We need a submersible rotary table for wire EDM machines, one horizontal axis with a 125 mm faceplate. Our dealers fit these to machines already in the field, about 200 a year. The table stands in the tank for good, in deionised water or oil: IP68, half a metre down. Nobody wants air or coolant lines in that tank. If a seal ever leaks, the machine has to know before the motor gets wet.

It has to turn endlessly both ways at up to 200 rpm, with 33.8 N m peak, from a 220 V servo drive in the machine's cabinet. Work weighs up to 20 kg, with its centre of mass 65 mm in front of the face. It can sit 25 mm off the axis and must stay put when the power goes. Positioning within 5 arc-seconds, face running true within 0.005 mm. The axis must be 81 mm above the machine table, to match the tailstocks our dealers sell, and 160 mm work must swing clear. Three-jaw chucks go on with three M6 on a 96 mm circle. The spark generator sends up to 100 A through the work, and none of that may pass through bearings or electronics. Whatever wears in that current path, a dealer's fitter should change without opening the dry side.

Keep it within 210 mm wide, 260 long and 280 high, and under 25 kg, because people will carry it to the machine. Whatever they carry it by should take 400 N. I'd like it to cost us no more than €6,000 to build, and I don't want money tied up in tooling for the big pieces.

The designer's answer:

**What the work asks of the axis**

Work of 20 kg, 65 mm in front of the face, sets the tilting load. If it sits 25 mm off the axis, it also pulls the spindle round with 20 x 9.81 x 0.025 = 4.9 N m. That load is there all the time, so the motor's continuous torque must cover it, and a brake must hold it without power. A solid 160 mm cylinder of 20 kg has an inertia of 0.5 x 20 x 0.08² = 0.064 kg m², which is light work for 33.8 N m.

**Turning without gears**

A worm gear is the usual cheap way to index. At 60:1, however, 200 rpm at the face means 12,000 rpm at the motor, and backlash and wear eat into 5 arc-seconds. I drive the spindle directly with a frameless torque motor, rated 11.5 N m continuous and 33.8 N m peak.

The centre height of 81 mm decides its diameter. A 135 mm stator leaves 13.5 mm below it for a leak path and the floor; a 150 mm one would leave 6 mm. Going smaller costs length, because torque goes with diameter squared times length. With the air gap's diameter down by a fifth, the 55 mm stack grows to 86 mm and the table to 261 mm, which is over the limit. At 80 mm rotor diameter, the peak torque asks about 60 kPa of shear in the air gap, which suits this kind of motor.

The stator sits directly in an aluminium housing that stands in the bath, so its heat needs no coolant line.

**Bearings for work that hangs in front**

The front bearing's middle lies 67.5 mm behind the work face, so the work tilts it with 200 N x 132.5 mm = 26.5 N m. Two deep-groove bearings would do for strength. A 60 mm one is 95 x 18 mm, though, and needs a matched partner and preload to run without play. One preloaded crossed roller bearing, 60 x 90 x 13 mm, takes radial load, thrust and tilt close behind the seals.

The tail then needs only a 6005 ball bearing, 97.5 mm further back. Even if it took the whole tilt, it would see 26.5 / 0.0975 = 270 N. Its outer ring floats 0.5 mm against a wave washer, since the aluminium housing grows more than the steel shaft. A second precision bearing there would only add cost.

**Keeping the spark current in front**

Insulating the whole table from the machine would leave encoder and motor at the generator's potential. I insulate the faceplate instead. A glass-filled PPS cup lies between it and the spindle, and each of its eight M5 screws stands in a PPS sleeve. At 2.5 N m the screws clamp with 8 x 2.5 / (0.2 x 0.005) = 20 kN. At a friction of 0.1 and a mean radius of 21 mm that carries 42 N m, more than the motor's peak. Under each washer, however, the PPS bears 2.5 kN on 25 mm², or 100 MPa, and creeps; that at least 16.1 kN stays must be shown by test. Two ceramic dowels stand by.

Endless turning rules out a cable to the work. Copper-graphite brushes, 50 A each, run on the faceplate's rim instead. Two would carry 100 A only at their full rating, and any unevenness would overload one, so there are four, at 25 A each. Their holders stand on acetal spacers outside on the front cover and end 5 mm behind the work face, so large work passes them. The lower pair sits 42 degrees below the axis and ends 3 mm above the machine table; at 46 degrees its spring caps would reach 2 mm into it.

**Keeping water out, and noticing it**

Sealing air would need a line, and would fail whenever the air is off. Two FKM lip seals run on a hardened 70 mm sleeve instead, at 0.73 m/s at 200 rpm. The faceplate's rim runs in a recess of the cover and shields them. O-rings close the fixed joints, and the cover's screws all lie outside its ring.

What passes the lips drops into a well in the front cover and runs on into a gutter along the housing's floor, below the stator. A probe ends 1 mm above that floor and about 15 mm below the lowest coil. Its alarm line to the machine is live while dry, so a break in that line also reads as a leak. One plug under the cover drains well and gutter.

**Holding and measuring at the tail**

A spring-applied 9 N m brake sits on the rear carrier, with an absolute optical ring behind it. At 26 bits one step is 0.02 arc-seconds, so the error will come from mounting, not resolution. With the brake released, the tail carries no motor torque, so it doesn't twist between rotor and encoder. A bell-shaped bracket holds the read head and shuts the brake's dust in.

A brake equal to the motor's peak would be much larger and is needed only at rest. I accept the weaker one.

**Making 200 a year without big tooling**

Housing, covers and cable box are milled from 6061 and black anodised. A cast housing would need a pattern, and pores could be leak paths. Carrier and bracket are turned from the same alloy. Spindle and seal sleeve are stainless 420, because they sit next to the bath; the rotor shaft, in the dry, is 42CrMo4. The faceplate is stainless 304, turned and ground, with the chuck's three M6 on 96 mm. Only the cable elbow is cast, by investment casting: it is small, domed and hollow, and slow to mill.

**Cables**

Power, encoder and signals enter through one sealed socket in the elbow. Its pigtails hang through the box into the housing and end in two keyed plugs, reached from the rear. A small board in the box gathers brake, thermal switch and probe. The generator's own cables go to the brush terminals; on the lower pair only the upper terminals leave room for a lug.

**Getting a magnet rotor into its stator**

The stator goes in from the rear. Cover, bearing, spindle, seals and rotor are built up as one group and then let into the housing. The magnets would snatch the rotor sideways across a 0.5 mm gap, so two 10 x 100 mm dowels guide the cover. They are 20 mm deep in the housing before the magnets reach the stack. A jack screw in the shaft's end holds the group back, and pushes it out again for service. Carrier, brake, bracket and encoder follow from the rear. A fitter changes brushes by taking the holders off, with the dry side closed. Each comes off whole, because the lower spring caps can't be unscrewed above the machine table. A thin strip, pulled out afterwards, holds the new brush back while its holder slides over the rim.

**Check against the brief**

- **Size:** met. 183 mm wide over the nameplate's screws, 230 long, 246.5 high.
- **Mass:** met. The pieces add up to about 21.4 kg.
- **Centre height and swing:** met. 81 mm, which leaves 1 mm under 160 mm work.
- **Speed, endless turning, 220 V:** met. There are no stops, and at 200 rpm the motor induces 33.8 / 13.5 x 20.9 / √3 = 30 V, far below 220.
- **Peak torque:** 33.8 N m at the motor. The drag of seals, bearings and brushes comes off that at the face, and is to be tested. The face thus gets less than 33.8 N m; would the buyer accept that, or pay for a longer motor?
- **Payload:** met by the bearings, but only with the base clamped down. The main one sees 200 + 2 x 26.5 / 0.075 = 907 N, of some 20 kN static rating. The work hangs 135 mm in front of the footprint and would tip a loose table with 200 N x 0.135 = 27 N m, while the motor's 33.8 N m rolls it sideways. Four slotted straps with heel screws and M8 screws, all of stainless steel, therefore come in the box with every table, two for each lower side pocket, the rear ones at least 110 mm behind the housing's front edge. Even if the rear two alone held the tilt, and one side's two the roll, the worst strap would see 27 / (2 x 0.11) + 33.8 / (2 x 0.17) = 222 N. At 10 N m an M8 pulls with 10 / (0.2 x 0.008) = 6.3 kN, and a strap with its screw midway presses with half of that. The straps need some 30 mm of the machine table on either side, which makes 240 mm; whether the 210 mm must cover them is to be asked of the buyer.
- **Holding without power:** met once the brake has gripped. 9 N m against 4.9. With a factor of 1.5 the limit is 30 mm off the axis; beyond that the work needs a counterweight. The brake can't hold the motor's peak. Whether the drive's stored energy holds the work until the brake grips must be worked out.
- **5 arc-seconds and 0.005 mm run-out:** to be tested, with the motor holding. An encoder ring 0.001 mm off centre costs 5.5 arc-seconds, so the error left after truing must be stored in the drive. When the brake holds unbalanced work, the thin tail twists between brake and face, so the motor must hold during a cut. The face sits on a plastic cup and isn't skimmed on the running table, so run-out depends on the ground seats, and on the main bearing: a normal one may err by 0.02 mm and one of class P4 still by 0.005 mm, so class P2 must be ordered.
- **IP68 at half a metre:** to be tested, by air pressure and then under water. How long lips and anodising last in the bath isn't shown and needs an endurance test.
- **Leak warning:** missed in oil, because the probe is made for water. In water it is provided by layout; its response is to be tested. A leak at the elbow can wet the sensor board and the motor's leads on its way down to the probe, so the warning comes first only for leaks that start lower down. An optical level switch, which trips in oil and water, must replace the probe. The board must be potted and get sealed plugs, and the window into the housing closed by a sealed cable bulkhead with a second switch above it; room for both switches, and how the plugs pass, have to be worked out.
- **No air or coolant lines:** met. The winding's temperature in the bath is to be tested.
- **Spark current:** 100 A is met by the brushes' rating: shared evenly, it loads each of the four with 25 A, half of what it may carry. How evenly they share it is to be tested; one may take twice its part. Insulation is to be tested in the bath, because only 1 to 1.5 mm of it separates the live rim from the cover, and 3 mm the lower terminals from the machine table. The terminals are bare, so the tank door must cut the generator.
- **Chuck and brush change:** met. The chuck's three M6 are there, and holders and worn faceplate unscrew from the front.
- **Carrying:** met. 400 N in the middle of the 16 mm handle bends it with at most 400 x 134 / 4 = 13.4 N m, or 33 MPa in the full bar. With a third of the section left at the counterbored bends, it would still be only 100 MPa, about half of 304's yield strength.
- **Cost:** not costed. Quotes have to be added up against the €6,000 before release. Cutting from solid, the single precision bearing and the bought motor, brake and encoder serve it.

I haven't drawn the straps or the leak measures into the model that follows. Both leak measures hold up its release; the torque needs only the buyer's answer.

design.py (build123d, millimetres) builds the pieces and their assembly, and ends with product, the parts list, where each made piece names the folder of its shop programs. Its other words: bodies: what moves as one, the first standing still; joins: how the copies of a body hold; joints: a tree, each at 0 in the pose drawn; cables: drawn only; order: each copy with the way it comes from, and how far; show: about six seconds of the product at work; in_place: wound, tied or threaded where it sits; carries: the load of its use; yearly: how many are made in a year; spec: the ratings, loads, sizes and flows of such a product; drives: what moves each axis; tools: tool points with their payload. Part 1 of 2:

FILE: design.py
"""Submersible direct-drive rotary table for wire EDM: one endless axis, 33.8 N m, IP68, insulated faceplate."""
from math import cos, radians, sin, sqrt

from build123d import *


# The spindle's axis is Y. Pieces on it have their origin on the axis, in their front face.
FRONT, REAR, UP, DOWN, RIGHT, LEFT = (0, -1, 0), (0, 1, 0), (0, 0, 1), (0, 0, -1), (1, 0, 0), (-1, 0, 0)
ON, UNDER = (Align.CENTER, Align.CENTER, Align.MIN), (Align.CENTER, Align.CENTER, Align.MAX)
LEAD_IN = 0.5
PILOT_PLAY, WIDE_PILOT_PLAY = 0.04, 0.12  # comes off each spigot; off those of pieces that two dowels locate
SETTING_PLAY = 0.3  # comes off the pilots of pieces that are trued before their screws are tightened
CLAMP_GAP = 0.3  # lets a flange bear on its bearing ring, which may be 0.075 narrow
PITCH = {2.5: 0.45, 3: 0.5, 4: 0.7, 5: 0.8, 6: 1, 8: 1.25}  # ISO 261 coarse
TAP_DRILL = {2.5: 2.05, 3: 2.5, 4: 3.3, 5: 4.2, 6: 5, 8: 6.8}
CLEAR = {2.5: 2.9, 3: 3.4, 4: 4.5, 5: 5.5}  # ISO 273 medium
COUNTERBORE = {3: 6, 4: 8, 5: 9}
CAP_HEAD = {3: (5.5, 2.5), 4: (7, 3), 5: (8.5, 4), 8: (13, 6)}  # ISO 4762: head, key
THREAD = {2.5: 6, 3: 8, 4: 9, 5: 10, 6: 12, 8: 19}  # usual depth of a blind thread
RUN_OUT = 3  # pitches drilled past a blind thread
GROOVE = {1.5: (2.1, 1.15), 2: (2.8, 1.5), 2.5: (3.4, 1.9)}  # ISO 3601 grooves by cord: width, depth


def circle_of(count, pcd, y, first=0):
    """Evenly spaced points round the axis."""
    angles = [radians(first + 360 * k / count) for k in range(count)]
    return [(pcd / 2 * cos(a), y, pcd / 2 * sin(a)) for a in angles]


def stepped(start, *steps, bore=False, edge=LEAD_IN):
    """The (radius, y) outline of diameters that each end at a y, with a lead-in on every proud corner."""
    way, points = (1 if bore else -1), []
    for k, (d, end) in enumerate(steps):
        r = d / 2
        before, after = (steps[j][0] / 2 if 0 <= j < len(steps) else r + way * 2 for j in (k - 1, k + 1))
        first, last = (min(edge, max(way * (other - r), 0)) * bool(d) for other in (before, after))
        points += [(r + way * first, start), (r, start + first), (r, end - last), (r + way * last, end)]
        start = end
    return list(dict.fromkeys(points))


# Body
AXIS_Z, BODY_H, CORNER = 81, 170, 10
TOP, BASE = BODY_H - AXIS_Z, -AXIS_Z
MID = (TOP + BASE) / 2
COVER_W, COVER_T = 160, 40
HOUSING_W, HOUSING_L = 180, 160
DECK_Y, DECK_DROP = 87, 1  # the lower part of the top face
DECK = TOP - DECK_DROP
POCKET_Y, POCKET_L, POCKET_H, POCKET_R, POCKET_RISE = 80, 130, 25, 10, 57.5
POCKETS = [(MID + POCKET_RISE, 14), (MID - POCKET_RISE, 20)]  # height, depth
BASE_GROOVE_YS, BASE_GROOVE_W, BASE_GROOVE_DEPTH = (30, 130), 20, 1.5
FOOT_X, FOOT_T = 80, MID - POCKET_RISE - POCKET_H / 2 - BASE - BASE_GROOVE_DEPTH
FOOT_TAPS = [(s * FOOT_X, y, BASE + BASE_GROOVE_DEPTH) for s in (1, -1) for y in BASE_GROOVE_YS]
END_WALL = HOUSING_L - POCKET_Y - POCKET_L / 2
UPRIGHT_TAPS = [(s * 82, HOUSING_L, POCKETS[0][0]) for s in (1, -1)]  # for standing the table on its rear face
SIDE_TAPS = {s: [(s * HOUSING_W / 2, y, z) for y, z in ((12.5, 39), (15, MID), (145, 39))] for s in (1, -1)}
SIDE_THREAD = 6

# Torque motor, 18 slots and 20 poles
STATOR_D, STATOR_BORE, STATOR_L, STACK_L, STATOR_PCD = 135, 81, 76, 55, 127
SLEEVE_BORE, SLOT_ROOT_D, SLOTS, TOOTH_W, COIL_W, COIL_END = 119, 108, 18, 7.5, 3.2, 6
POTTING_RECESS, POTTING_T = 2, 2.5
LEADS_Z, SWITCH_D, SWITCH_T, STATOR_THREAD = 54, 8, 1.8, 10
ROTOR_D, ROTOR_BORE, ROTOR_L, ROTOR_PCD, POLES, MAGNET_T, MAGNET_GAP = 74, 56, 56, 65, 20, 3, 2

# Bearings and seals
MAIN_BORE, MAIN_D, MAIN_W, MAIN_INNER_LAND, MAIN_OUTER_LAND = 60, 90, 13, 68, 82  # crossed roller 6013
TAIL_BORE, TAIL_D, TAIL_W, TAIL_INNER_D, TAIL_OUTER_BORE = 25, 47, 12, 32, 32.4  # 6005-2Z
MAIN_PITCH_R, RACE, ROLLERS, ROLLER_D, ROLLER_L = (MAIN_BORE + MAIN_D) / 4, 4, 36, 5.7, 5.3
WAVE_H, WAVE_BORE, TAIL_FLOAT = 1, 40, 0.5
SEAL_BORE, SEAL_D, SEAL_W = 70, 90, 7  # DIN 3760; both lips face the bath, with grease between them
COVER_RING_D, COVER_RING_CORD = 142, 2.5
SMALL_CORD = 2

# Front cover
RECESS_D, RECESS_DEPTH = 128, 4
SEAL_FLOOR, SEAL_SHOULDER_D, WELL_Y, MAIN_Y = 20, 76, 23, 31
PILOT_D, PILOT_END = 116, 46
COVER_SCREW_SINK = 8
COVER_SCREWS = [(s * x, 0, MID + t * z) for s in (1, -1) for t in (1, -1) for x, z in ((68, 79.5), (40, 79.5), (74, 45))]
COVER_LIFT = 0.2  # keeps its underside off the plane that the housing stands on, by more than both pieces' tolerances
BLEND_R, BLEND_W, BLEND_LAND = 3, 2.3, 0.3  # runs out on the housing's shoulders; it ends in a land
DOWEL_D, DOWEL_L, DOWEL_DEPTH, DOWEL_GRIP = 5, 12, 7, 0.025
SLOT_PLAY, SLOT_TRAVEL = 0.02, 1  # a slot is so much wider than its m6 dowel, and so much longer than wide
# Two long dowels are 20 deep in the housing before the magnets reach the stator, and then locate the cover
GUIDES, GUIDE_D, GUIDE_L, GUIDE_SEAT, GUIDE_PLAY = [(60, -60), (-60, 60)], 10, 100, 25, 0.02
GUIDE_DEPTH = GUIDE_L - GUIDE_SEAT + 2
# What passes the lips falls down a well and runs on into the housing's gutter; the well's plug drains both
DRAIN_Y, DRAIN_SINK_D, DRAIN_SINK, WELL_D, WELL_L, WELL_THREAD, SPILL_D = 26, 13, 4.5, 7, 41, 8.5, 6
DRAIN_D, DRAIN_PITCH, DRAIN_L, DRAIN_HEAD, DRAIN_WASHER = 8, 1, 8, (12, 3, 4), (8.2, 11.5, 1)  # DIN 908: flange, height, key; DIN 7603
COVER_PILOT = stepped(COVER_T - 1, (PILOT_D - WIDE_PILOT_PLAY, PILOT_END))
COVER_INSIDE = stepped(0, (RECESS_D, RECESS_DEPTH), (SEAL_D, SEAL_FLOOR), (SEAL_SHOULDER_D, WELL_Y), (MAIN_OUTER_LAND, MAIN_Y), (MAIN_D, PILOT_END), bore=True)

# Clamp ring of the main bearing
CLAMP_Y, CLAMP_D, CLAMP_PCD, CLAMP_T = MAIN_Y + MAIN_W, 112, 102, 6
CLAMP_SPIGOT = PILOT_END + CLAMP_GAP - CLAMP_Y
CLAMP_L = CLAMP_SPIGOT + CLAMP_T
CLAMP_OUTSIDE = stepped(0, (MAIN_D - 0.2, CLAMP_SPIGOT), (CLAMP_D, CLAMP_L))
CLAMP_INSIDE = stepped(0, (MAIN_OUTER_LAND, CLAMP_L), bore=True)
HALF_STEP = 22.5  # between the holes of a circle of eight
CLAMP_TAPS, CLAMP_HOLES = (circle_of(8, CLAMP_PCD, y, HALF_STEP) for y in (PILOT_END, CLAMP_L))

# Inside of the housing and rear cover
SHOULDER_L, SEAT_END, RELIEF_D = 16, 102, 136
GUTTER_W, GUTTER_R = 8, 70  # under the stator, from end to end: every leak runs along it to the probe
SPILL_R = GUTTER_R - SPILL_D / 2  # the cover's spill hole lies level with the gutter's floor, so the probe falls dry when the plug is out
STATOR_Y = COVER_T + SHOULDER_L
STATOR_SCREW_SINK = 8
STATOR_SCREWS = circle_of(8, STATOR_PCD, 0, HALF_STEP)
LID_W, LID_R, LID_T, LID_SINK, LID_PLAY, LID_DISH_D, LID_DISH, LID_SCREW_SINK = 154, 20, 7, 7.5, 0.2, 130, 3, 4.3
LID_SEAT = HOUSING_L - LID_SINK
LID_PLACES = [(s * x, t * z) for s in (1, -1) for t in (1, -1) for x, z in ((69, 38), (38, 69))]
HOUSING_INSIDE = stepped(0, (PILOT_D, SHOULDER_L), (STATOR_D, SEAT_END), (RELIEF_D, LID_SEAT), bore=True)

# Faceplate
PLATE_D, PLATE_PROUD, PLATE_T = 125, 30, 33
PLATE_HOLLOW_D, PLATE_WEB, PLATE_SEAT, PLATE_THREAD = 112, 21, 16, 10
PLATE_PCD, PLATE_SINK_D, PLATE_SINK = 38, 11, 9.5  # the counterbores' depth
PLATE_SCREWS = circle_of(8, PLATE_PCD, 0)
PLATE_M5 = circle_of(8, 62, 0) + circle_of(4, 62, 0, 3 * HALF_STEP)
PLATE_M6 = circle_of(4, 104, 0, 45) + circle_of(3, 96, 0, 60) + [(s * 35, 0, t * 20) for s in (1, -1) for t in (1, -1)]
CENTRE_D, CENTRE_PILOT, CENTRE_DEPTH = 8, 4, 5
CUP_D, CUP_BORE, CUP_FLOOR, CUP_L, CUP_GRIP = 68, 56, 4, 10, 0.03  # tight on both pilots; the lip seals pass over it
NOSE_HOLLOW_D, NOSE_HOLLOW = 26, 1  # in spindle and faceplate: the cup is clamped on the ring round it, at a mean radius of 21
BUSH_D, BUSH_BORE, BUSH_FLANGE, BUSH_L, BUSH_PLAY = 7, 5.2, 1.5, 19, 0.1
BUSH_DROP, BUSH_ROOM_D = 0.2, 9.1  # its collar lines the counterbore round head and washer, up to the work face
BUSH_SEAT, PLATE_WASHER = PLATE_SINK - BUSH_FLANGE - BUSH_DROP, (5.3, 9, 1)  # ISO 7092
# Ceramic dowels, each good for the peak torque; they aren't opposite, so the faceplate fits one way only
PIN_D, PIN_L, PIN_PCD, PIN_PROUD, PIN_ANGLES = 6, 20, 46, 4, (HALF_STEP, 180 - HALF_STEP)  # m6, bonded into the spindle
# The pilots alone centre the faceplate: the first dowel clocks it in a radial slot, the second stands by in a wider hole
PIN_CLEAR, PIN_BOND = 6.2, 0.03
PIN_PLACES = [(x, z) for angle in PIN_ANGLES for x, _, z in circle_of(1, PIN_PCD, 0, angle)]
PIN_DEPTH = PIN_L - PIN_PROUD - CUP_FLOOR + 1
PLATE_OUTSIDE = stepped(0, (PLATE_D, PLATE_T))
PLATE_INSIDE = stepped(0, (0, PLATE_SEAT - NOSE_HOLLOW), (NOSE_HOLLOW_D, PLATE_SEAT), (CUP_D, PLATE_WEB), (PLATE_HOLLOW_D, PLATE_T), bore=True)
CUP_Y = PLATE_SEAT - PLATE_PROUD
CUP_OUTSIDE = stepped(0, (CUP_D + CUP_GRIP, CUP_L))
CUP_INSIDE = stepped(0, (0, CUP_FLOOR), (CUP_BORE - CUP_GRIP, CUP_L), bore=True)
BUSH_OUTSIDE = stepped(0, (PLATE_SINK_D - BUSH_PLAY, PLATE_SINK - BUSH_DROP), (BUSH_D - BUSH_PLAY, BUSH_L), edge=0.2)

# Spindle and seal sleeve
SPINDLE_Y = CUP_Y + CUP_FLOOR
SPINDLE_L = MAIN_Y + MAIN_W - CLAMP_GAP - SPINDLE_Y
NOSE_L, COLLAR_W, SLEEVE_L, SLEEVE_GRIP, SLEEVE_RING_Y = 8, 6, 26, 0.06, 15
SLEEVE_LEAD, SLEEVE_LEAD_DROP = 2.5, 0.9  # 20 degrees, for the lips and for the O-ring
COLLAR_END = MAIN_Y - SPINDLE_Y
SOCKET_D, SOCKET_DEPTH, JOINT_PCD, SPINDLE_THREAD = 28, 32, 44, 14
SPINDLE_OUTSIDE = stepped(0, (CUP_BORE, NOSE_L), (MAIN_BORE + SLEEVE_GRIP, COLLAR_END - COLLAR_W), (MAIN_INNER_LAND, COLLAR_END), (MAIN_BORE, SPINDLE_L))
SPINDLE_INSIDE = stepped(0, (0, SPINDLE_L - SOCKET_DEPTH), (SOCKET_D, SPINDLE_L), bore=True)
SLEEVE_OUTSIDE = [(SEAL_BORE / 2 - SLEEVE_LEAD_DROP, 0), (SEAL_BORE / 2, SLEEVE_LEAD)] + stepped(0, (SEAL_BORE, SLEEVE_L))[2:]
SLEEVE_INSIDE = stepped(0, (MAIN_BORE, SLEEVE_L), bore=True)[:2] + [(MAIN_BORE / 2, SLEEVE_L - SLEEVE_LEAD), (MAIN_BORE / 2 + SLEEVE_LEAD_DROP, SLEEVE_L)]

# Rear carrier, brake and encoder
CARRIER_BOSS_D, CARRIER_BOSS, CARRIER_RIM, CARRIER_HUB_D, CARRIER_LIP_D, CARRIER_LIP = 56, 6, 8, 94, 41, 2
CARRIER_Y = STATOR_Y + STATOR_L - CARRIER_BOSS
TAIL_Y = CARRIER_Y + CARRIER_LIP + WAVE_H
BRAKE_Y = TAIL_Y + TAIL_W + TAIL_FLOAT
BRAKE_D, BRAKE_L, BRAKE_BORE, BRAKE_PCD, BRAKE_PILOT, BRAKE_HUB_D, BRAKE_DISC_D = 90, 24, 42, 80, 2, 31, 66
BRAKE_MAGNET_L, BRAKE_PLATE_T, BRAKE_LIFT = 14, 3, 0.3
BRAKE_SCREW_HEAD = 8.96  # ISO 10642 M4, flush in the friction plate
BRAKE_HUB_L = BRAKE_L + 2 * TAIL_FLOAT
CARRIER_SEAT = BRAKE_Y - CARRIER_Y
CARRIER_L = CARRIER_SEAT + BRAKE_PILOT
CARRIER_OUTSIDE = stepped(0, (CARRIER_BOSS_D, CARRIER_BOSS), (STATOR_D - SETTING_PLAY, CARRIER_BOSS + CARRIER_RIM), (CARRIER_HUB_D - WIDE_PILOT_PLAY, CARRIER_L))
CARRIER_INSIDE = stepped(0, (CARRIER_LIP_D, CARRIER_LIP), (TAIL_D, CARRIER_SEAT), (BRAKE_D, CARRIER_L), bore=True)
LEAD_WAY_X, LEAD_WAY_W, LEAD_WAY_R, LEAD_WAY_Z = 6, 24, 4, 49.5  # the motor's leads lie in a notch of the carrier, and on a flat of the bracket
SCALE_D, SCALE_BORE, SCALE_W, SCALE_PCD, SCALE_SINK = 75, 55, 10, 65, 3
HEAD_GAP, HEAD_H, HEAD_L, HEAD_W, HEAD_PITCH, HEAD_HOLES_X, HEAD_THREAD = 0.8, 17, 36, 16.5, 18, 4.5, 10
HEAD_X = SCALE_D / 2 + HEAD_GAP + HEAD_H / 2
# The read head's bracket is a bell, piloted and dowelled on the carrier. It shuts the brake in without touching it.
BRACKET_D, BRACKET_L, BRACKET_PCD, BRACKET_SINK, BRACKET_RECESS, LABYRINTH = 118, 35, 106, 7, 2.5, 0.3
BRACKET_Y = CARRIER_Y + CARRIER_BOSS + CARRIER_RIM
BRACKET_END, BRACKET_ROOM = BRACKET_Y + BRACKET_L, BRAKE_Y + BRAKE_L + 1 - BRACKET_Y
BRACKET_ANGLES = (0, 180 - HALF_STEP)
BRACKET_DOWELS = [(x, z) for angle in BRACKET_ANGLES for x, _, z in circle_of(1, BRACKET_PCD, 0, angle)]
BRACKET_SLOT_ANGLE = sum(BRACKET_ANGLES) / 2 - 90  # the dowel at the read head has a round hole, the other a slot that points at it
LEAD_SLOT_W, LEAD_SLOT_Y = 3, 11  # for the brake's lead
HEAD_TAPS = [(HEAD_X + HEAD_HOLES_X, BRACKET_L, s * HEAD_PITCH / 2) for s in (1, -1)]
HUB_Y, HUB_NECK_D, HUB_D, HUB_FLANGE, HUB_FLOOR, HUB_HOLLOW_D = TAIL_Y + TAIL_W + BRAKE_HUB_L, 32, 73, 5, 14, 44
HUB_SEAT = BRACKET_END + (HEAD_W - SCALE_W) / 2 - HUB_Y  # ring and read head share their middle plane
HUB_NECK, HUB_L = HUB_SEAT - HUB_FLANGE, HUB_SEAT + SCALE_W
BRACKET_OUTSIDE = stepped(0, (BRACKET_D, BRACKET_L))
BRACKET_INSIDE = stepped(0, (CARRIER_HUB_D, BRACKET_ROOM), (HUB_NECK_D + 2 * LABYRINTH, BRACKET_L - BRACKET_RECESS), (HUB_D + 1, BRACKET_L), bore=True)
PROBE_R, PROBE_W, PROBE_H, PROBE_L, PROBE_PITCH, PROBE_GAP = 53, 20, 10, 16.5, 12, 1  # its electrodes end 1 over the gutter's floor
PROBE_TAPS = [(s * PROBE_PITCH / 2, BRACKET_L, -PROBE_R) for s in (1, -1)]
DOCK_X, DOCK_W, DOCK_H, DOCK_L, DOCK_SET_BACK, DOCK_FOOT_T, DOCK_EAR, DOCK_PITCH, DOCK_DROP = 7, 20, 14, 11, 8, 3, 9.5, 12, 6.5  # the motor's socket, on the flat; its plug comes down behind it
DOCK_TAPS = [(DOCK_X + s * DOCK_PITCH / 2, BRACKET_L, LEAD_WAY_Z - DOCK_DROP) for s in (1, -1)]
END_WASHER_BORE, END_WASHER_D, END_WASHER_T = 9, 28, 6  # bridges the hub's bore, and clamps both hubs so that the brake can't turn them in the key's play
END_WASHER_OUTSIDE = stepped(0, (END_WASHER_D, END_WASHER_T))

# Rotor shaft
SPIGOT_L, LAND_L, ROTOR_PILOT, SHAFT_D, KEYED_D, SHAFT_HOLLOW_D, SHAFT_HOLLOW = 6, 6, 4, 30, 20, 18, 70
SHAFT_Y = MAIN_Y + MAIN_W - SPIGOT_L
ROTOR_Y = STATOR_Y + (STATOR_L - ROTOR_L) / 2
ROTOR_SEAT, TAIL_SEAT = ROTOR_Y - SHAFT_Y, TAIL_Y - SHAFT_Y
SHAFT_L, ROTOR_THREAD = HUB_Y + HUB_FLOOR - 1 - SHAFT_Y, 11
KEY_W, KEY_L, KEY_SEAT, KEYWAY_TOP, KEY_Y = 6, 28, 3.5, 12.8, 125  # DIN 6885 for a shaft of 20
JOINT_DOWEL_CLEAR = 5.2  # the dowel only clocks the shaft; the spigot, ground H6/h6, keeps the tail on the main bearing's axis
SHAFT_OUTSIDE = stepped(0, (SOCKET_D, SPIGOT_L), (MAIN_INNER_LAND, SPIGOT_L + LAND_L), (ROTOR_D, ROTOR_SEAT), (ROTOR_BORE - PILOT_PLAY, ROTOR_SEAT + ROTOR_PILOT),
                        (SHAFT_D, TAIL_SEAT), (TAIL_BORE, TAIL_SEAT + TAIL_W - 1), (KEYED_D - PILOT_PLAY, SHAFT_L))
HUB_OUTSIDE = stepped(0, (HUB_NECK_D, HUB_NECK), (HUB_D, HUB_SEAT), (SCALE_BORE - SETTING_PLAY, HUB_L))
HUB_INSIDE = stepped(0, (KEYED_D, HUB_FLOOR), (HUB_HOLLOW_D, HUB_L), bore=True)

# Brush gear. A holder's x points away from the axis, its z away from the cover.
BRUSH_ANGLE, HOLDER_R, HOLDER_W, HOLDER_T, HOLDER_CORNER, SPACER_T = 49, 63.5, 40, 17, 10, 8
HOLDER_SHAPE = [(0, -HOLDER_W / 2), (HOLDER_W - HOLDER_CORNER, -HOLDER_W / 2), (HOLDER_W, HOLDER_CORNER - HOLDER_W / 2)]
HOLDER_SHAPE += [(x, -y) for x, y in reversed(HOLDER_SHAPE)]
HOLDER_SCREWS, HOLDER_SINK = [(x, s * y) for x, y in ((5.5, 17.5), (32, 9)) for s in (1, -1)], 7
MOUNT_SCREWS, MOUNT_SINK = [(x, s * 12.5) for x in (12.5, 25.5) for s in (1, -1)], 4.5
LOWER_ANGLE = -42  # the second pair, in the lower corners; it ends 3 above the machine's table
SIGHT_X, SIGHT_L, SIGHT_W = 13.5, 11, 3
TERMINAL_X = 24.5
BRUSH_W, BRUSH_T, BRUSH_L, BRUSH_PLAY, BRUSH_CORNER, BRUSH_ROOM = 24, 9, 20, 0.15, 3.2, 28
TONGUE_W, TONGUE_L, SPRING_WAY_D, SPRING_SINK = 9, 8, 5, 2  # the braids lie beside the brush's tongue, with slack for 5 of wear
# The brush's braids end in a saddle that slips over the terminal bar. Each terminal screw clamps cable lug, sleeve, saddle and bar
BAR_T, BAR_W, BAR_L, SADDLE_T, SADDLE_W = 2 * (BRUSH_ROOM - TERMINAL_X), 8, 20.4, 0.8, 7
POST_D, POST_PLAY, POST_PROUD = 8, 0.1, 0.3
POST_SEAT = BAR_L / 2 + SADDLE_T
POST_L, POST_DEPTH = HOLDER_W / 2 + POST_PROUD - POST_SEAT, (HOLDER_W - BAR_L) / 2
POST_OUTSIDE = stepped(0, (POST_D, POST_L), edge=0.2)
CAP_D, CAP_H, FLUTES, FLUTE_D, FLUTE_DEPTH, FLUTE_L = 7.5, 8.5, 8, 3, 0.4, 6.5
FLUTE_PCD = CAP_D + FLUTE_D - 2 * FLUTE_DEPTH
CAP_THREAD, CAP_RELIEF_D, CAP_RELIEF = 9, 4.6, 2
CAP_OUTSIDE = stepped(-CAP_THREAD, (6, 0), (CAP_D, CAP_H))
SPRING_D, SPRING_WIRE, SPRING_COILS, SPRING_FREE = 4.6, 0.5, 16, 27  # 6.5 N on a new brush, 4 N on a worn one
BRUSH_TOP = PLATE_D / 2 + BRUSH_L - HOLDER_R
SPRING_L = HOLDER_W - CAP_THREAD - BRUSH_TOP + SPRING_SINK

# Handle, plugs and nameplate
HANDLE_Y, HANDLE_SPAN, HANDLE_D, HANDLE_RISE, HANDLE_BEND = 45, 134, 16, 45.5, 16
HANDLE_SEAT = 32  # height of the screws' seats
HANDLE_TAPS = [(s * HANDLE_SPAN / 2, HANDLE_Y, TOP) for s in (1, -1)]
PLUG_TAPS = [(s * 50, HANDLE_Y, TOP) for s in (1, -1)]
LABEL_Y, LABEL_Z, LABEL_L, LABEL_H, LABEL_T, LABEL_R, LABEL_EDGE = 79, -14.5, 80, 45, 0.8, 2, 3.5
LABEL_HOLES = [(s * (LABEL_L / 2 - LABEL_EDGE), t * (LABEL_H / 2 - LABEL_EDGE)) for s in (1, -1) for t in (1, -1)]
LABEL_TAPS = [(HOUSING_W / 2, LABEL_Y + u, LABEL_Z + v) for u, v in LABEL_HOLES]

# Cable box and elbow
BOX_Y, BOX_L, BOX_W, BOX_H, BOX_R = 122.5, 100, 70, 31, 2
BOX_PLACES = [(s * 45, t * 30) for s in (1, -1) for t in (1, -1)]
BOX_TAPS = [(x, BOX_Y + y, DECK) for x, y in BOX_PLACES]
BOX_TOP_TAP = [(43.5, 0, BOX_H)]
BOX_CLIP_TAPS = [(0, -BOX_W / 2, z) for z in (10, 24)]
BOX_SINK, DECK_THREAD, BOX_THREAD, CLIP_THREAD = 11.5, 7, 7.5, 5
BOX_ROOM, BOX_ROOM_H, BOX_RING = (80, 50, 6.5), 19, (-43.5, 43.5, 57, 10, 10)
WINDOW_X, WINDOW = 12, (32, 46, 7)
CABLE_WAY = (48, 32, 7)  # through the box's top, wide enough for the plugs
ELBOW_R, ELBOW_L, ELBOW_RISE, FLANGE_D, FLANGE_W, FLANGE_T = 21.5, 75, 25, 77, 65, 4
DOME_X = ELBOW_L / 2 - ELBOW_R
ELBOW_PLACES = [(s * 18.5, t * 25.5) for s in (1, -1) for t in (1, -1)]
ELBOW_WALL, MOUTH_WALL, MOUTH_THREAD, MOUTH_PITCH, CAST_R = 4.5, 13, 32, 1.5, 0.5
ELBOW_RING = (-35.5, 35.5, 39, 13, 13)  # symmetric: it seals with the mouth to either side
OUTLET_FLANGE_D, OUTLET_FLANGE, OUTLET_L, OUTLET_BACK_D, OUTLET_RING_D, OUTLET_CORD = 39, 4, 14, 28, 33, 1.5  # flush in the mouth
MOUTH_SINK_D, OUTLET_THREAD = OUTLET_FLANGE_D + 0.2, MOUTH_WALL - OUTLET_FLANGE
COUPLING_D, COUPLING_PITCH, COUPLING_L, INSERT_D, INSERT_DEPTH = 27, 1, 8, 24, 15  # the machine's plug screws into it

# Sensor board and cables
BOARD_X, BOARD_L, BOARD_W, BOARD_T, BOARD_R, BOARD_LIFT, BOARD_HOLE = -23, 30, 46, 1.6, 3, 5, 3.2
BOARD_HOLES = [(-2, s * 19) for s in (1, -1)]
BOARD_TAPS = [(BOARD_X + x, BOX_Y + y, DECK) for x, y in BOARD_HOLES]
PLUG_YS = {"signal": 7.5, "probe": -4, "brake": -11.5, "thermal": -19}
PLUG_L, PLUG_H, PLUG_PITCH = 7.6, 4.8, 2  # JST PH, side entry
POWER_D, ENCODER_D, SIGNAL_D, EARTH_D, LEAD_D, BRAID_D = 7.5, 4.7, 4, 3, 2, 2.2
EARTH_TAP, LUG_TURN, LUG_L, LUG_T, LOCK_WASHER = (34.5, BOX_Y - 16, DECK), 130, 12, 0.8, (4.3, 8, 0.9)
MOTOR_PLUG_L, MOTOR_PLUG_NOSE, MOTOR_PLUG_PLAY, MOTOR_PLUG_SPREAD, DOCK_WALL = 12, 5, 0.1, 5, 1.5
ROUND_PLUG_D, ROUND_PLUG_L, ROUND_PLUG_THREAD, ROUND_PLUG_PITCH, ROUND_PLUG_NOSE = 10, 12, 8, 1, 4  # IEC 61076-2-104, M8


def holder_plane(angle, side=1):
    """Where brush gear stands on the cover's face, on the right (1) or left (-1)."""
    out = Vector(side * cos(radians(angle)), 0, sin(radians(angle)))
    return Plane(out * HOLDER_R, x_dir=out, z_dir=FRONT)


def cover_shape(flare=0):
    """The front cover's outline; its sides and upper corners may stand further out."""
    side, corner = COVER_W / 2 + flare, CORNER - flare * (sqrt(2) - 1)
    right = [(COVER_W / 2 - CORNER + COVER_LIFT, BASE + COVER_LIFT), (side, BASE + CORNER + flare), (side, TOP - corner), (side - corner, TOP)]
    return right + [(-x, z) for x, z in reversed(right)]


MOUNT_TAPS = [tuple(holder_plane(a, s).from_local_coords(p)) for a in (BRUSH_ANGLE, LOWER_ANGLE) for s in (1, -1) for p in MOUNT_SCREWS]


def at(points, way):
    """Places on a face that looks that way."""
    return Locations(*[Plane(p, z_dir=way).location for p in points])


def across(y):
    """The plane square to the axis at y, looking to the front; its x and y are the piece's x and z."""
    return Plane.XZ.offset(-y)


def section(outside, inside=None):
    """Half the section of a round piece."""
    inside = inside or [(0, outside[0][1]), (0, outside[-1][1])]
    with BuildSketch(mode=Mode.PRIVATE) as half:
        Polygon(*outside, *reversed(inside), align=None)
    return half.sketch


def ring(bore, d, start, end):
    return section([(d / 2, start), (d / 2, end)], [(bore / 2, start), (bore / 2, end)])


def sunk(d, depth):
    Cylinder(d / 2, depth, align=UNDER, mode=Mode.SUBTRACT)


def tapped(size, depth=None):
    """A blind thread with its drilled run-out."""
    depth = depth or THREAD[size]
    sunk(size, depth)
    sunk(TAP_DRILL[size], depth + RUN_OUT * PITCH[size])


def counterbored(size, sink, length):
    sunk(COUNTERBORE[size], sink)
    sunk(CLEAR[size], length)


def dowel_slot(place, y, d, angle):
    """Holds a dowel across the angle's line, and leaves it free along it."""
    with BuildSketch(across(y), mode=Mode.PRIVATE) as slot:
        with Locations(place):
            SlotCenterToCenter(SLOT_TRAVEL, d + SLOT_PLAY, rotation=angle)
    return slot.sketch


def cover_groove(y, way):
    """Section of the O-ring groove in a cover's face at y."""
    width, depth = GROOVE[COVER_RING_CORD]
    return ring(COVER_RING_D, COVER_RING_D + 2 * width, *sorted((y, y + way * depth)))


def track(start, end, width, start_r, end_r, grow=0):
    """What an O-ring encloses: a rectangle along x with a corner radius for each end."""
    with BuildSketch(mode=Mode.PRIVATE) as plan:
        with Locations(((start + end) / 2, 0)):
            Rectangle(end - start + 2 * grow, width + 2 * grow)
        fillet(plan.vertices().group_by(Axis.X)[0], start_r + grow)
        fillet(plan.vertices().group_by(Axis.X)[-1], end_r + grow)
    return plan.sketch


def track_groove(sizes, z):
    half = GROOVE[SMALL_CORD][0] / 2
    with BuildSketch(Plane.XY.offset(z), mode=Mode.PRIVATE) as plan:
        add(track(*sizes, half))
        add(track(*sizes, -half), mode=Mode.SUBTRACT)
    return plan.sketch


def make_housing():
    with BuildPart() as housing:
        with BuildSketch(across(0)) as outline:
            with Locations((0, MID)):
                Rectangle(HOUSING_W, BODY_H)
            chamfer(outline.vertices().group_by(Axis.Y)[-1], CORNER)
        extrude(amount=-HOUSING_L)
        with Locations((0, DECK_Y, DECK)):
            Box(HOUSING_W, HOUSING_L, DECK_DROP, align=(Align.CENTER, Align.MIN, Align.MIN), mode=Mode.SUBTRACT)
        with Locations(*[(0, y, BASE) for y in BASE_GROOVE_YS]):
            Box(HOUSING_W, BASE_GROOVE_W, BASE_GROOVE_DEPTH, align=ON, mode=Mode.SUBTRACT)
        for side in (1, -1):
            for z, depth in POCKETS:
                with BuildSketch(Plane.YZ.offset(side * HOUSING_W / 2)):
                    with Locations((POCKET_Y, z)):
                        RectangleRounded(POCKET_L, POCKET_H, POCKET_R)
                extrude(amount=-side * depth, mode=Mode.SUBTRACT)
            with at(SIDE_TAPS[side], (side, 0, 0)):
                tapped(5, SIDE_THREAD)
        revolve(section(HOUSING_INSIDE), Axis.Y, mode=Mode.SUBTRACT)
        Box(GUTTER_W, HOUSING_L, GUTTER_R, align=(Align.CENTER, Align.MIN, Align.MAX), mode=Mode.SUBTRACT)
        with BuildSketch(across(HOUSING_L)):
            RectangleRounded(LID_W + 2 * LID_PLAY, LID_W + 2 * LID_PLAY, LID_R + LID_PLAY)
        extrude(amount=LID_SINK, mode=Mode.SUBTRACT)
        with BuildSketch(Plane.XY.offset(DECK)):
            with Locations((WINDOW_X, BOX_Y)):
                RectangleRounded(*WINDOW)
        extrude(amount=-DECK / 2, mode=Mode.SUBTRACT)
        with at(COVER_SCREWS, FRONT):
            tapped(5)
        with at(STATOR_SCREWS, FRONT):
            counterbored(4, STATOR_SCREW_SINK, SHOULDER_L + 1)
        with at([(x, 0, z) for x, z in GUIDES], FRONT):
            sunk(GUIDE_D + GUIDE_PLAY, GUIDE_DEPTH)
        with at([(x, LID_SEAT, z) for x, z in LID_PLACES], REAR):
            tapped(4)
        with at(UPRIGHT_TAPS, REAR):
            sunk(5, END_WALL + 1)
        with at(FOOT_TAPS, DOWN):
            sunk(5, FOOT_T + 1)
        with at(HANDLE_TAPS, UP):
            tapped(5)
        with at(PLUG_TAPS, UP):
            tapped(6)
        with at(BOX_TAPS, UP):
            tapped(4, DECK_THREAD)
        with at([EARTH_TAP], UP):
            tapped(4)
        with at(BOARD_TAPS, UP):
            tapped(3)
        with at(LABEL_TAPS, RIGHT):
            tapped(2.5)
    return housing.part


def make_front_cover():
    with BuildPart() as cover:
        with BuildSketch(across(COVER_T)):
            Rectangle(2 * COVER_W, 2 * BODY_H)
        extrude(amount=BLEND_LAND)
        with BuildSketch(across(0)):
            Polygon(*cover_shape(), align=None)
        extrude(amount=BLEND_LAND - COVER_T)
        fillet(cover.faces().filter_by(Plane.XZ).sort_by(Axis.Y)[1].inner_wires()[0].edges(), BLEND_R)
        with BuildSketch(across(0)):
            Polygon(*cover_shape(BLEND_W), align=None)
        extrude(amount=-COVER_T, mode=Mode.INTERSECT)
        revolve(section(COVER_PILOT), Axis.Y)
        revolve(section(COVER_INSIDE), Axis.Y, mode=Mode.SUBTRACT)
        revolve(cover_groove(COVER_T, -1), Axis.Y, mode=Mode.SUBTRACT)
        with at(COVER_SCREWS, FRONT):
            counterbored(5, COVER_SCREW_SINK, COVER_T)
        with at(MOUNT_TAPS, FRONT):
            tapped(3)
        with at(CLAMP_TAPS, REAR):
            tapped(4)
        with at([(x, COVER_T, z) for x, z in GUIDES], REAR):
            sunk(GUIDE_D - DOWEL_GRIP, GUIDE_SEAT + 1)
        with at([(0, DRAIN_Y, BASE)], DOWN):  # the well behind the seals
            sunk(DRAIN_SINK_D, DRAIN_SINK)
            sunk(DRAIN_D, DRAIN_SINK + WELL_THREAD)
            sunk(WELL_D, WELL_L)
        with at([(0, COVER_T, -SPILL_R)], REAR):
            sunk(SPILL_D, COVER_T - DRAIN_Y)
    return cover.part


def make_rear_cover():
    with BuildPart() as lid:
        with BuildSketch(across(0)):
            RectangleRounded(LID_W, LID_W, LID_R)
        extrude(amount=-LID_T)
        revolve(cover_groove(0, 1), Axis.Y, mode=Mode.SUBTRACT)
        with at([(0, 0, 0)], FRONT):
            sunk(LID_DISH_D, LID_DISH)
        with at([(x, LID_T, z) for x, z in LID_PLACES], REAR):
            counterbored(4, LID_SCREW_SINK, LID_T)
    return lid.part


def make_faceplate():
    with BuildPart() as plate:
        revolve(section(PLATE_OUTSIDE, PLATE_INSIDE), Axis.Y)
        with at(PLATE_SCREWS, FRONT):
            CounterBoreHole(BUSH_D / 2, PLATE_SINK_D / 2, PLATE_SINK, PLATE_WEB)
        with at(PLATE_M5, FRONT):
            tapped(5, PLATE_THREAD)
        with at(PLATE_M6, FRONT):
            tapped(6, PLATE_THREAD)
        with at([(0, 0, 0)], FRONT):
            CounterSinkHole(CENTRE_PILOT / 2, CENTRE_D / 2, CENTRE_DEPTH, 90)
        extrude(dowel_slot(PIN_PLACES[0], PLATE_SEAT, PIN_D, PIN_ANGLES[0]), amount=PIN_PROUD + 1, mode=Mode.SUBTRACT)
        with at([(x, PLATE_SEAT, z) for x, z in PIN_PLACES[1:]], REAR):
            sunk(PIN_CLEAR, PIN_PROUD + 1)
    return plate.part


def make_insulating_cup():
    with BuildPart() as cup:
        revolve(section(CUP_OUTSIDE, CUP_INSIDE), Axis.Y)
        with at(PLATE_SCREWS, FRONT):
            sunk(BUSH_D, CUP_FLOOR)
        with at([(x, 0, z) for x, z in PIN_PLACES], FRONT):
            sunk(PIN_CLEAR, CUP_FLOOR)
    return cup.part


def make_insulating_sleeve():
    with BuildPart() as bush:
        revolve(section(BUSH_OUTSIDE), Axis.Y)
        with at([(0, 0, 0)], FRONT):
            CounterBoreHole(BUSH_BORE / 2, BUSH_ROOM_D / 2, BUSH_SEAT, BUSH_L)
    return bush.part


def make_spindle():
    width, depth = GROOVE[SMALL_CORD]
    with BuildPart() as spindle:
        revolve(section(SPINDLE_OUTSIDE, SPINDLE_INSIDE), Axis.Y)
        revolve(ring(MAIN_BORE - 2 * depth, MAIN_INNER_LAND, SLEEVE_RING_Y - width / 2, SLEEVE_RING_Y + width / 2), Axis.Y, mode=Mode.SUBTRACT)
        with at(PLATE_SCREWS, FRONT):
            tapped(5, SPINDLE_THREAD)
        with at([(0, 0, 0)], FRONT):
            sunk(NOSE_HOLLOW_D, NOSE_HOLLOW)
        with at([(x, 0, z) for x, z in PIN_PLACES], FRONT):
            sunk(PIN_D + PIN_BOND, PIN_DEPTH)
        with at(circle_of(8, JOINT_PCD, SPINDLE_L), REAR):
            tapped(5, SPINDLE_THREAD)
        with at(circle_of(1, JOINT_PCD, SPINDLE_L, HALF_STEP), REAR):
            sunk(DOWEL_D - DOWEL_GRIP, DOWEL_DEPTH)
    return spindle.part


def make_seal_sleeve():
    with BuildPart() as sleeve:
        revolve(section(SLEEVE_OUTSIDE, SLEEVE_INSIDE), Axis.Y)
    return sleeve.part


def make_rotor_shaft():
    with BuildPart() as shaft:
        revolve(section(SHAFT_OUTSIDE), Axis.Y)
        with at([(0, 0, 0)], FRONT):
            sunk(SHAFT_HOLLOW_D, SHAFT_HOLLOW)
        with at(circle_of(8, JOINT_PCD, SPIGOT_L), FRONT):
            sunk(CLEAR[5], ROTOR_SEAT + ROTOR_PILOT - SPIGOT_L)
        with at(circle_of(1, JOINT_PCD, SPIGOT_L, HALF_STEP), FRONT):
            sunk(JOINT_DOWEL_CLEAR, DOWEL_DEPTH)
        with at(circle_of(8, ROTOR_PCD, ROTOR_SEAT, HALF_STEP), REAR):
            tapped(4, ROTOR_THREAD)
        with at([(0, SHAFT_L, 0)], REAR):
            tapped(8)
        with BuildSketch(Plane.XY.offset(KEYED_D / 2)):
            with Locations((0, KEY_Y)):
                SlotOverall(KEY_L, KEY_W, rotation=90)
        extrude(amount=-KEY_SEAT, mode=Mode.SUBTRACT)
    return shaft.part


def make_clamp_ring():
    with BuildPart() as clamp:
        revolve(section(CLAMP_OUTSIDE, CLAMP_INSIDE), Axis.Y)
        with at(CLAMP_HOLES, REAR):
            sunk(CLEAR[4], CLAMP_T)
    return clamp.part


def make_rear_carrier():
    rim = CARRIER_BOSS + CARRIER_RIM
    with BuildPart() as carrier:
        revolve(section(CARRIER_OUTSIDE, CARRIER_INSIDE), Axis.Y)
        with at(circle_of(8, STATOR_PCD, rim, HALF_STEP), REAR):
            sunk(CLEAR[4], CARRIER_RIM)
        with at(circle_of(4, BRAKE_PCD, CARRIER_SEAT, 45), REAR):
            sunk(4, CARRIER_SEAT - CARRIER_BOSS)
        with at(circle_of(4, BRACKET_PCD, rim, 45), REAR):
            sunk(4, CARRIER_RIM)
        with at([(x, rim, z) for x, z in BRACKET_DOWELS], REAR):
            sunk(DOWEL_D - DOWEL_GRIP, CARRIER_RIM)
        with BuildSketch(across(rim)):
            with Locations((LEAD_WAY_X, LEAD_WAY_Z)):
                RectangleRounded(LEAD_WAY_W, LEAD_WAY_W, LEAD_WAY_R, align=(Align.CENTER, Align.MIN))
        extrude(amount=CARRIER_RIM, mode=Mode.SUBTRACT)
    return carrier.part


def make_read_head_bracket():
    with BuildPart() as bracket:
        revolve(section(BRACKET_OUTSIDE, BRACKET_INSIDE), Axis.Y)
        split(bisect_by=Plane.XY.offset(LEAD_WAY_Z), keep=Keep.BOTTOM)
        with BuildSketch(Plane.XY.offset(LEAD_WAY_Z)):
            SlotCenterToCenter(2 * LEAD_SLOT_Y, LEAD_SLOT_W, rotation=90)
        extrude(amount=-LEAD_WAY_Z, mode=Mode.SUBTRACT)
        with at(circle_of(4, BRACKET_PCD, BRACKET_L, 45), REAR):
            counterbored(4, BRACKET_SINK, BRACKET_L)
        with at([(x, 0, z) for x, z in BRACKET_DOWELS[:1]], FRONT):
            sunk(DOWEL_D, DOWEL_DEPTH)
        extrude(dowel_slot(BRACKET_DOWELS[1], 0, DOWEL_D, BRACKET_SLOT_ANGLE), amount=-DOWEL_DEPTH, mode=Mode.SUBTRACT)
        with at(HEAD_TAPS + PROBE_TAPS, REAR):
            tapped(3, HEAD_THREAD)
        with at(DOCK_TAPS, REAR):
            sunk(3, BRACKET_L - BRACKET_ROOM)
    return bracket.part


def keyway(length):
    Box(KEY_W, length, KEYWAY_TOP, align=(Align.CENTER, Align.MIN, Align.MIN), mode=Mode.SUBTRACT)


def make_encoder_hub():
    with BuildPart() as hub:
        revolve(section(HUB_OUTSIDE, HUB_INSIDE), Axis.Y)
        keyway(HUB_FLOOR)
        with at(circle_of(6, SCALE_PCD, HUB_SEAT), REAR):
            sunk(3, HUB_SEAT - HUB_NECK)
    return hub.part


def make_end_washer():
    with BuildPart() as washer:
        revolve(section(END_WASHER_OUTSIDE), Axis.Y)
        with at([(0, 0, 0)], FRONT):
            sunk(END_WASHER_BORE, END_WASHER_T)
    return washer.part


def make_brush_holder():
    with BuildPart() as holder:
        with BuildSketch():
            Polygon(*HOLDER_SHAPE, align=None)
        extrude(amount=HOLDER_T)
        with BuildSketch(Plane.YZ):
            with Locations((0, HOLDER_T / 2)):
                RectangleRounded(BRUSH_W, BRUSH_T, BRUSH_CORNER)
        extrude(amount=BRUSH_ROOM, mode=Mode.SUBTRACT)
        with BuildSketch(Plane.XY.offset(HOLDER_T)):  # shows how far the brush has worn
            with Locations((SIGHT_X, 0)):
                SlotOverall(SIGHT_L, SIGHT_W)
        extrude(amount=-HOLDER_T / 2, mode=Mode.SUBTRACT)
        with at([(x, y, HOLDER_T) for x, y in HOLDER_SCREWS], UP):
            counterbored(3, HOLDER_SINK, HOLDER_T)
        with at([(HOLDER_W, 0, HOLDER_T / 2)], RIGHT):
            sunk(6, HOLDER_W - BRUSH_ROOM)
        for side in (1, -1):
            with at([(TERMINAL_X, side * HOLDER_W / 2, HOLDER_T / 2)], (0, side, 0)):
                sunk(POST_D + POST_PLAY, POST_DEPTH)
    return holder.part


def make_terminal_bar():
    with BuildPart() as bar:
        with BuildSketch():
            Rectangle(BAR_W, BAR_L)
            Circle(SPRING_WAY_D / 2, mode=Mode.SUBTRACT)
        extrude(amount=BAR_T)
        with at([(0, -BAR_L / 2, BAR_T / 2)], FRONT):
            sunk(4, BAR_L)
    return bar.part


def make_terminal_sleeve():
    with BuildPart() as post:
        revolve(section(POST_OUTSIDE), Axis.Y)
        with at([(0, 0, 0)], FRONT):
            sunk(CLEAR[4], POST_L)
    return post.part


def make_brush_spacer():
    with BuildPart() as spacer:
        with BuildSketch():
            Polygon(*HOLDER_SHAPE, align=None)
        extrude(amount=SPACER_T)
        with at([(x, y, SPACER_T) for x, y in HOLDER_SCREWS], UP):
            sunk(3, SPACER_T)
        with at([(x, y, SPACER_T) for x, y in MOUNT_SCREWS], UP):
            counterbored(3, MOUNT_SINK, SPACER_T)
    return spacer.part


def make_spring_cap():
    with BuildPart() as cap:
        revolve(section(CAP_OUTSIDE), Axis.Y)
        revolve(ring(CAP_RELIEF_D, CAP_D, -CAP_RELIEF, 0), Axis.Y, mode=Mode.SUBTRACT)
        with at(circle_of(FLUTES, FLUTE_PCD, CAP_H), REAR):
            sunk(FLUTE_D, FLUTE_L)
    return cap.part


def make_brush_spring():
    with BuildPart() as spring:
        with BuildSketch():
            Circle(SPRING_D / 2)
            Circle(SPRING_D / 2 - SPRING_WIRE, mode=Mode.SUBTRACT)
        extrude(amount=SPRING_L)
    return spring.part


def make_handle():
    with BuildPart() as handle:
        with BuildLine(Plane.XZ):
            x = HANDLE_SPAN / 2
            FilletPolyline((-x, 0), (-x, HANDLE_RISE), (x, HANDLE_RISE), (x, 0), radius=HANDLE_BEND)
        with BuildSketch():
            with Locations((-x, 0)):
                Circle(HANDLE_D / 2)
        sweep()
        height = HANDLE_RISE + HANDLE_D / 2
        with at([(s * x, 0, height) for s in (1, -1)], UP):
            counterbored(5, height - HANDLE_SEAT, height)
    return handle.part


def make_nameplate():
    with BuildPart() as label:
        with BuildSketch():
            RectangleRounded(LABEL_L, LABEL_H, LABEL_R)
            with Locations(*LABEL_HOLES):
                Circle(CLEAR[2.5] / 2, mode=Mode.SUBTRACT)
        extrude(amount=LABEL_T)
    return label.part


def make_cable_box():
    depth = GROOVE[SMALL_CORD][1]
    with BuildPart() as box:
        with BuildSketch():
            RectangleRounded(BOX_L, BOX_W, BOX_R)
        extrude(amount=BOX_H)
        with BuildSketch():
            RectangleRounded(*BOX_ROOM)
        extrude(amount=BOX_ROOM_H, mode=Mode.SUBTRACT)
        extrude(track_groove(BOX_RING, 0), amount=depth, mode=Mode.SUBTRACT)
        extrude(track_groove(ELBOW_RING, BOX_H), amount=-depth, mode=Mode.SUBTRACT)
        with BuildSketch():
            RectangleRounded(*CABLE_WAY)
        extrude(amount=BOX_H, mode=Mode.SUBTRACT)
        with at([(x, y, BOX_H) for x, y in BOX_PLACES], UP):
            counterbored(4, BOX_SINK, BOX_H)
        with at([(x, y, BOX_H) for x, y in ELBOW_PLACES] + BOX_TOP_TAP, UP):
            tapped(4, BOX_THREAD)
        with at(BOX_CLIP_TAPS, FRONT):
            tapped(4, CLIP_THREAD)
    return box.part


def hood(r, mouth, floor):
    """A barrel on upright walls that ends in a quarter sphere."""
    with BuildPart(mode=Mode.PRIVATE) as body:
        with BuildSketch(Plane.XY.offset(ELBOW_RISE)) as plan:
            with Locations((DOME_X, 0)):
                Circle(r)
                Rectangle(DOME_X - mouth, 2 * r, align=(Align.MAX, Align.CENTER))
        extrude(amount=floor - ELBOW_RISE)
        half = split(plan.sketch, Plane.XZ, Keep.BOTTOM, mode=Mode.PRIVATE)
        revolve(half, Axis((0, 0, ELBOW_RISE), RIGHT), 180)
    return body.part


def elbow_room(floor):
    with BuildPart(mode=Mode.PRIVATE) as room:
        add(hood(ELBOW_R - ELBOW_WALL, MOUTH_WALL - ELBOW_L / 2, floor))
        fillet(room.faces().sort_by(Axis.X)[0].edges().sort_by(Axis.Z)[1:], CAST_R)
    return room.part


def make_elbow_casting(mouth_stock=0, base_stock=0):
    with BuildPart() as casting:
        with BuildSketch(Plane.XY.offset(FLANGE_T)):
            Circle(FLANGE_D / 2)
            Rectangle(FLANGE_D, FLANGE_W, mode=Mode.INTERSECT)
            with Locations((-ELBOW_L / 2, 0)):
                Rectangle(FLANGE_D, FLANGE_W, align=(Align.MAX, Align.CENTER), mode=Mode.SUBTRACT)
        extrude(amount=-FLANGE_T - base_stock)
        add(hood(ELBOW_R, -ELBOW_L / 2 - mouth_stock, -base_stock))
        flange_top = casting.faces().filter_by(Plane.XY).sort_by(Axis.Z)[-1]
        fillet([e for e in flange_top.edges() if e.distance_to((min(e.center().X, DOME_X), 0, FLANGE_T)) < ELBOW_R + 0.01], CAST_R)
        add(elbow_room(-base_stock - 1), mode=Mode.SUBTRACT)
    return casting.part


def make_elbow():
    with BuildPart() as elbow:
        add(make_elbow_casting())
        with at([(-ELBOW_L / 2, 0, ELBOW_RISE)], LEFT):
            sunk(MOUTH_SINK_D, OUTLET_FLANGE)
            sunk(MOUTH_THREAD, MOUTH_WALL)
        with at([(x, y, FLANGE_T) for x, y in ELBOW_PLACES], UP):
            sunk(CLEAR[4], FLANGE_T)
    return elbow.part


def make_sensor_board():
    with BuildPart() as board:
        with BuildSketch():
            RectangleRounded(BOARD_L, BOARD_W, BOARD_R)
            with Locations(*BOARD_HOLES):
                Circle(BOARD_HOLE / 2, mode=Mode.SUBTRACT)
        extrude(amount=BOARD_T)
    return board.part


# Bought units
STACK_Y = (STATOR_L - STACK_L) / 2
COIL_R, COIL_H = STATOR_BORE / 2 + 1.8, 11

def make_stator():
    with BuildPart() as stator:
        with BuildSketch(across(STACK_Y)):
            Circle(STATOR_BORE / 2 + 1.5)
            with PolarLocations(STATOR_BORE / 2, SLOTS):
                Rectangle(4, 2.5, mode=Mode.SUBTRACT)
            with PolarLocations(SLOT_ROOT_D / 4 + 1, SLOTS, 90):
                Rectangle(SLOT_ROOT_D / 2, TOOTH_W)
            Circle(STATOR_BORE / 2, mode=Mode.SUBTRACT)
        extrude(amount=-STACK_L)
        revolve(ring(SLOT_ROOT_D, SLEEVE_BORE, STACK_Y, STACK_Y + STACK_L), Axis.Y)
        revolve(section(stepped(0, (STATOR_D - PILOT_PLAY, STATOR_L)), [(SLEEVE_BORE / 2, 0), (SLEEVE_BORE / 2, STATOR_L)]), Axis.Y)
        with at(STATOR_SCREWS, FRONT), Locations((0, 0, 0), Location((0, 0, -STATOR_L), (180, 0, 0))):
            sunk(4, STATOR_THREAD)
    return stator.part


def make_stator_winding():
    end = STACK_L / 2 + COIL_END
    with BuildPart() as winding:
        with BuildSketch(*[Plane.XY.rotated((0, 360 * k / SLOTS, 0)).offset(COIL_R) for k in range(SLOTS)]):
            RectangleRounded(TOOTH_W + 2 * COIL_W, 2 * end, COIL_END)
            Rectangle(TOOTH_W, STACK_L, mode=Mode.SUBTRACT)
        extrude(amount=COIL_H)
        revolve(ring(2 * COIL_R + COIL_H - 3, 2 * COIL_R + COIL_H + 3, end - 3, end - 0.5), Axis.Y)  # the phases' links
    return winding.part


def make_stator_potting():
    with BuildPart() as potting:
        revolve(ring(STATOR_BORE + 1, SLEEVE_BORE, 0, POTTING_T), Axis.Y)
    return potting.part


def make_rotor():
    with BuildPart() as rotor:
        with BuildSketch(across((ROTOR_L - STACK_L) / 2)):
            Circle(ROTOR_D / 2 + MAGNET_T)
            Circle(ROTOR_D / 2, mode=Mode.SUBTRACT)
            with PolarLocations(ROTOR_D / 2, POLES):
                Rectangle(3 * MAGNET_T, MAGNET_GAP, mode=Mode.SUBTRACT)
        extrude(amount=-STACK_L)
        revolve(section([(ROTOR_D / 2, 0), (ROTOR_D / 2, ROTOR_L)], stepped(0, (ROTOR_BORE, ROTOR_L), bore=True)), Axis.Y)
        with at(circle_of(8, ROTOR_PCD, 0, HALF_STEP), FRONT):
            sunk(CLEAR[4], ROTOR_L)
    return rotor.part


def make_main_bearing_ring(outer):
    way = 1 if outer else -1
    face = MAIN_PITCH_R + way * 0.1
    raceway = [(face, 0), (face, MAIN_W / 2 - RACE), (face + way * RACE, MAIN_W / 2), (face, MAIN_W / 2 + RACE), (face, MAIN_W)]
    with BuildPart() as bearing:
        revolve(section(stepped(0, (MAIN_D if outer else MAIN_BORE, MAIN_W), bore=not outer), raceway), Axis.Y)
    return bearing.part


def make_main_bearing_rollers():
    """Every other roller leans the other way; spacers lie between them."""
    with BuildPart() as rollers:
        for k, p in enumerate(circle_of(ROLLERS, 2 * MAIN_PITCH_R, 0)):
            with at([p], Vector(p).normalized() + Vector(REAR) * (-1) ** k):
                Cylinder(ROLLER_D / 2, ROLLER_L)
        revolve(ring(2 * MAIN_PITCH_R - 2, 2 * MAIN_PITCH_R + 2, -1, 1), Axis.Y)
    return rollers.part


def make_ring(bore, d, width):
    """Washers, spacers and plain bearing rings."""
    with BuildPart() as washer:
        Cylinder(d / 2, width, align=ON)
        Cylinder(bore / 2, width, align=ON, mode=Mode.SUBTRACT)
    return washer.part


def make_brake():
    disc_y = BRAKE_MAGNET_L + BRAKE_PLATE_T
    with BuildPart() as brake:
        revolve(section(stepped(0, (BRAKE_D - PILOT_PLAY, BRAKE_MAGNET_L), (BRAKE_D - 2, disc_y)), stepped(0, (BRAKE_BORE, disc_y), bore=True)), Axis.Y)
        revolve(ring(BRAKE_BORE, BRAKE_D - PILOT_PLAY, BRAKE_L - BRAKE_PLATE_T, BRAKE_L), Axis.Y)
        with at(circle_of(4, BRAKE_PCD, BRAKE_L, 45), REAR):
            Cylinder(COUNTERBORE[4] / 2 - 0.5, BRAKE_L - BRAKE_MAGNET_L, align=UNDER)
            CounterSinkHole(CLEAR[4] / 2, BRAKE_SCREW_HEAD / 2, BRAKE_L, 90)
    return brake.part


def make_brake_disc():
    with BuildPart() as disc:
        revolve(section(stepped(0, (BRAKE_HUB_D, BRAKE_HUB_L)), stepped(0, (KEYED_D, BRAKE_HUB_L), bore=True)), Axis.Y)
        revolve(ring(BRAKE_HUB_D, BRAKE_DISC_D, TAIL_FLOAT + BRAKE_MAGNET_L + BRAKE_PLATE_T + BRAKE_LIFT, TAIL_FLOAT + BRAKE_L - BRAKE_PLATE_T - BRAKE_LIFT), Axis.Y)
        keyway(BRAKE_HUB_L)
    return disc.part


def make_encoder_ring():
    with BuildPart() as scale_ring:
        revolve(section(stepped(0, (SCALE_D, SCALE_W)), stepped(0, (SCALE_BORE, SCALE_W), bore=True)), Axis.Y)
        with at(circle_of(6, SCALE_PCD, SCALE_W), REAR):
            counterbored(3, SCALE_SINK, SCALE_W)
    return scale_ring.part


def make_read_head():
    with BuildPart() as head:
        with BuildSketch(across(0)):
            RectangleRounded(HEAD_H, HEAD_L, 2)
            with Locations((HEAD_HOLES_X, 0)), GridLocations(0, HEAD_PITCH, 1, 2):
                Circle(CLEAR[3] / 2, mode=Mode.SUBTRACT)
        extrude(amount=-HEAD_W)
        with at([(0, HEAD_W / 2, HEAD_L / 2)], UP):  # its socket
            sunk(ROUND_PLUG_THREAD, ROUND_PLUG_NOSE + 2)
    return head.part


def make_lip_seal():
    r, lip, wall = SEAL_D / 2 + 0.05, SEAL_BORE / 2 - 0.15, 1.5
    with BuildPart() as seal:
        with BuildSketch():
            Polygon((r, 0), (r, SEAL_W), (lip + 2.5, SEAL_W), (lip, 2), (lip + 1, 0.8), (lip + 3, 1.5), (lip + 4, SEAL_W - wall), (r - wall, SEAL_W - wall), (r - wall, 0), align=None)
        revolve(axis=Axis.Y)
    return seal.part


def make_o_ring(bore, cord):
    with BuildPart() as o_ring:
        Torus((bore + cord) / 2, cord / 2)
    return o_ring.part


def make_laid_o_ring(sizes):
    path = track(*sizes).wire()
    with BuildPart() as o_ring:
        with BuildSketch(Plane(path @ 0, z_dir=path % 0)):
            Circle(SMALL_CORD / 2)
        sweep(path=path)
    return o_ring.part


def make_brush():
    with BuildPart() as brush:
        with BuildSketch(Plane.YZ.offset(BRUSH_TOP)):
            RectangleRounded(BRUSH_W - BRUSH_PLAY, BRUSH_T - BRUSH_PLAY, BRUSH_CORNER)
        extrude(amount=-BRUSH_ROOM)
        with Locations((-HOLDER_R, 0, 0)):
            Cylinder(PLATE_D / 2, BRUSH_T, mode=Mode.SUBTRACT)
        with Locations(*[(BRUSH_TOP, s * (TONGUE_W + BRUSH_W) / 2, 0) for s in (1, -1)]):
            Box(2 * TONGUE_L, BRUSH_W, BRUSH_T, mode=Mode.SUBTRACT)
        with at([(BRUSH_TOP, 0, 0)], RIGHT):
            sunk(SPRING_WAY_D, SPRING_SINK)
    return brush.part


def make_brush_terminal():
    with BuildPart() as saddle:
        with Locations((TERMINAL_X, 0, 0)):
            Box(BAR_T, 2 * POST_SEAT, SADDLE_W)
            with Locations((-SADDLE_T, 0, 0)):
                Box(BAR_T, 2 * POST_SEAT, SADDLE_W)
            Box(BAR_T, BAR_L, SADDLE_W, mode=Mode.SUBTRACT)
        with at([(TERMINAL_X, POST_SEAT, 0)], REAR):
            sunk(CLEAR[4], 2 * POST_SEAT)
        with at([(TERMINAL_X, 0, 0)], RIGHT):
            sunk(SPRING_WAY_D, BAR_T)
    return saddle.part
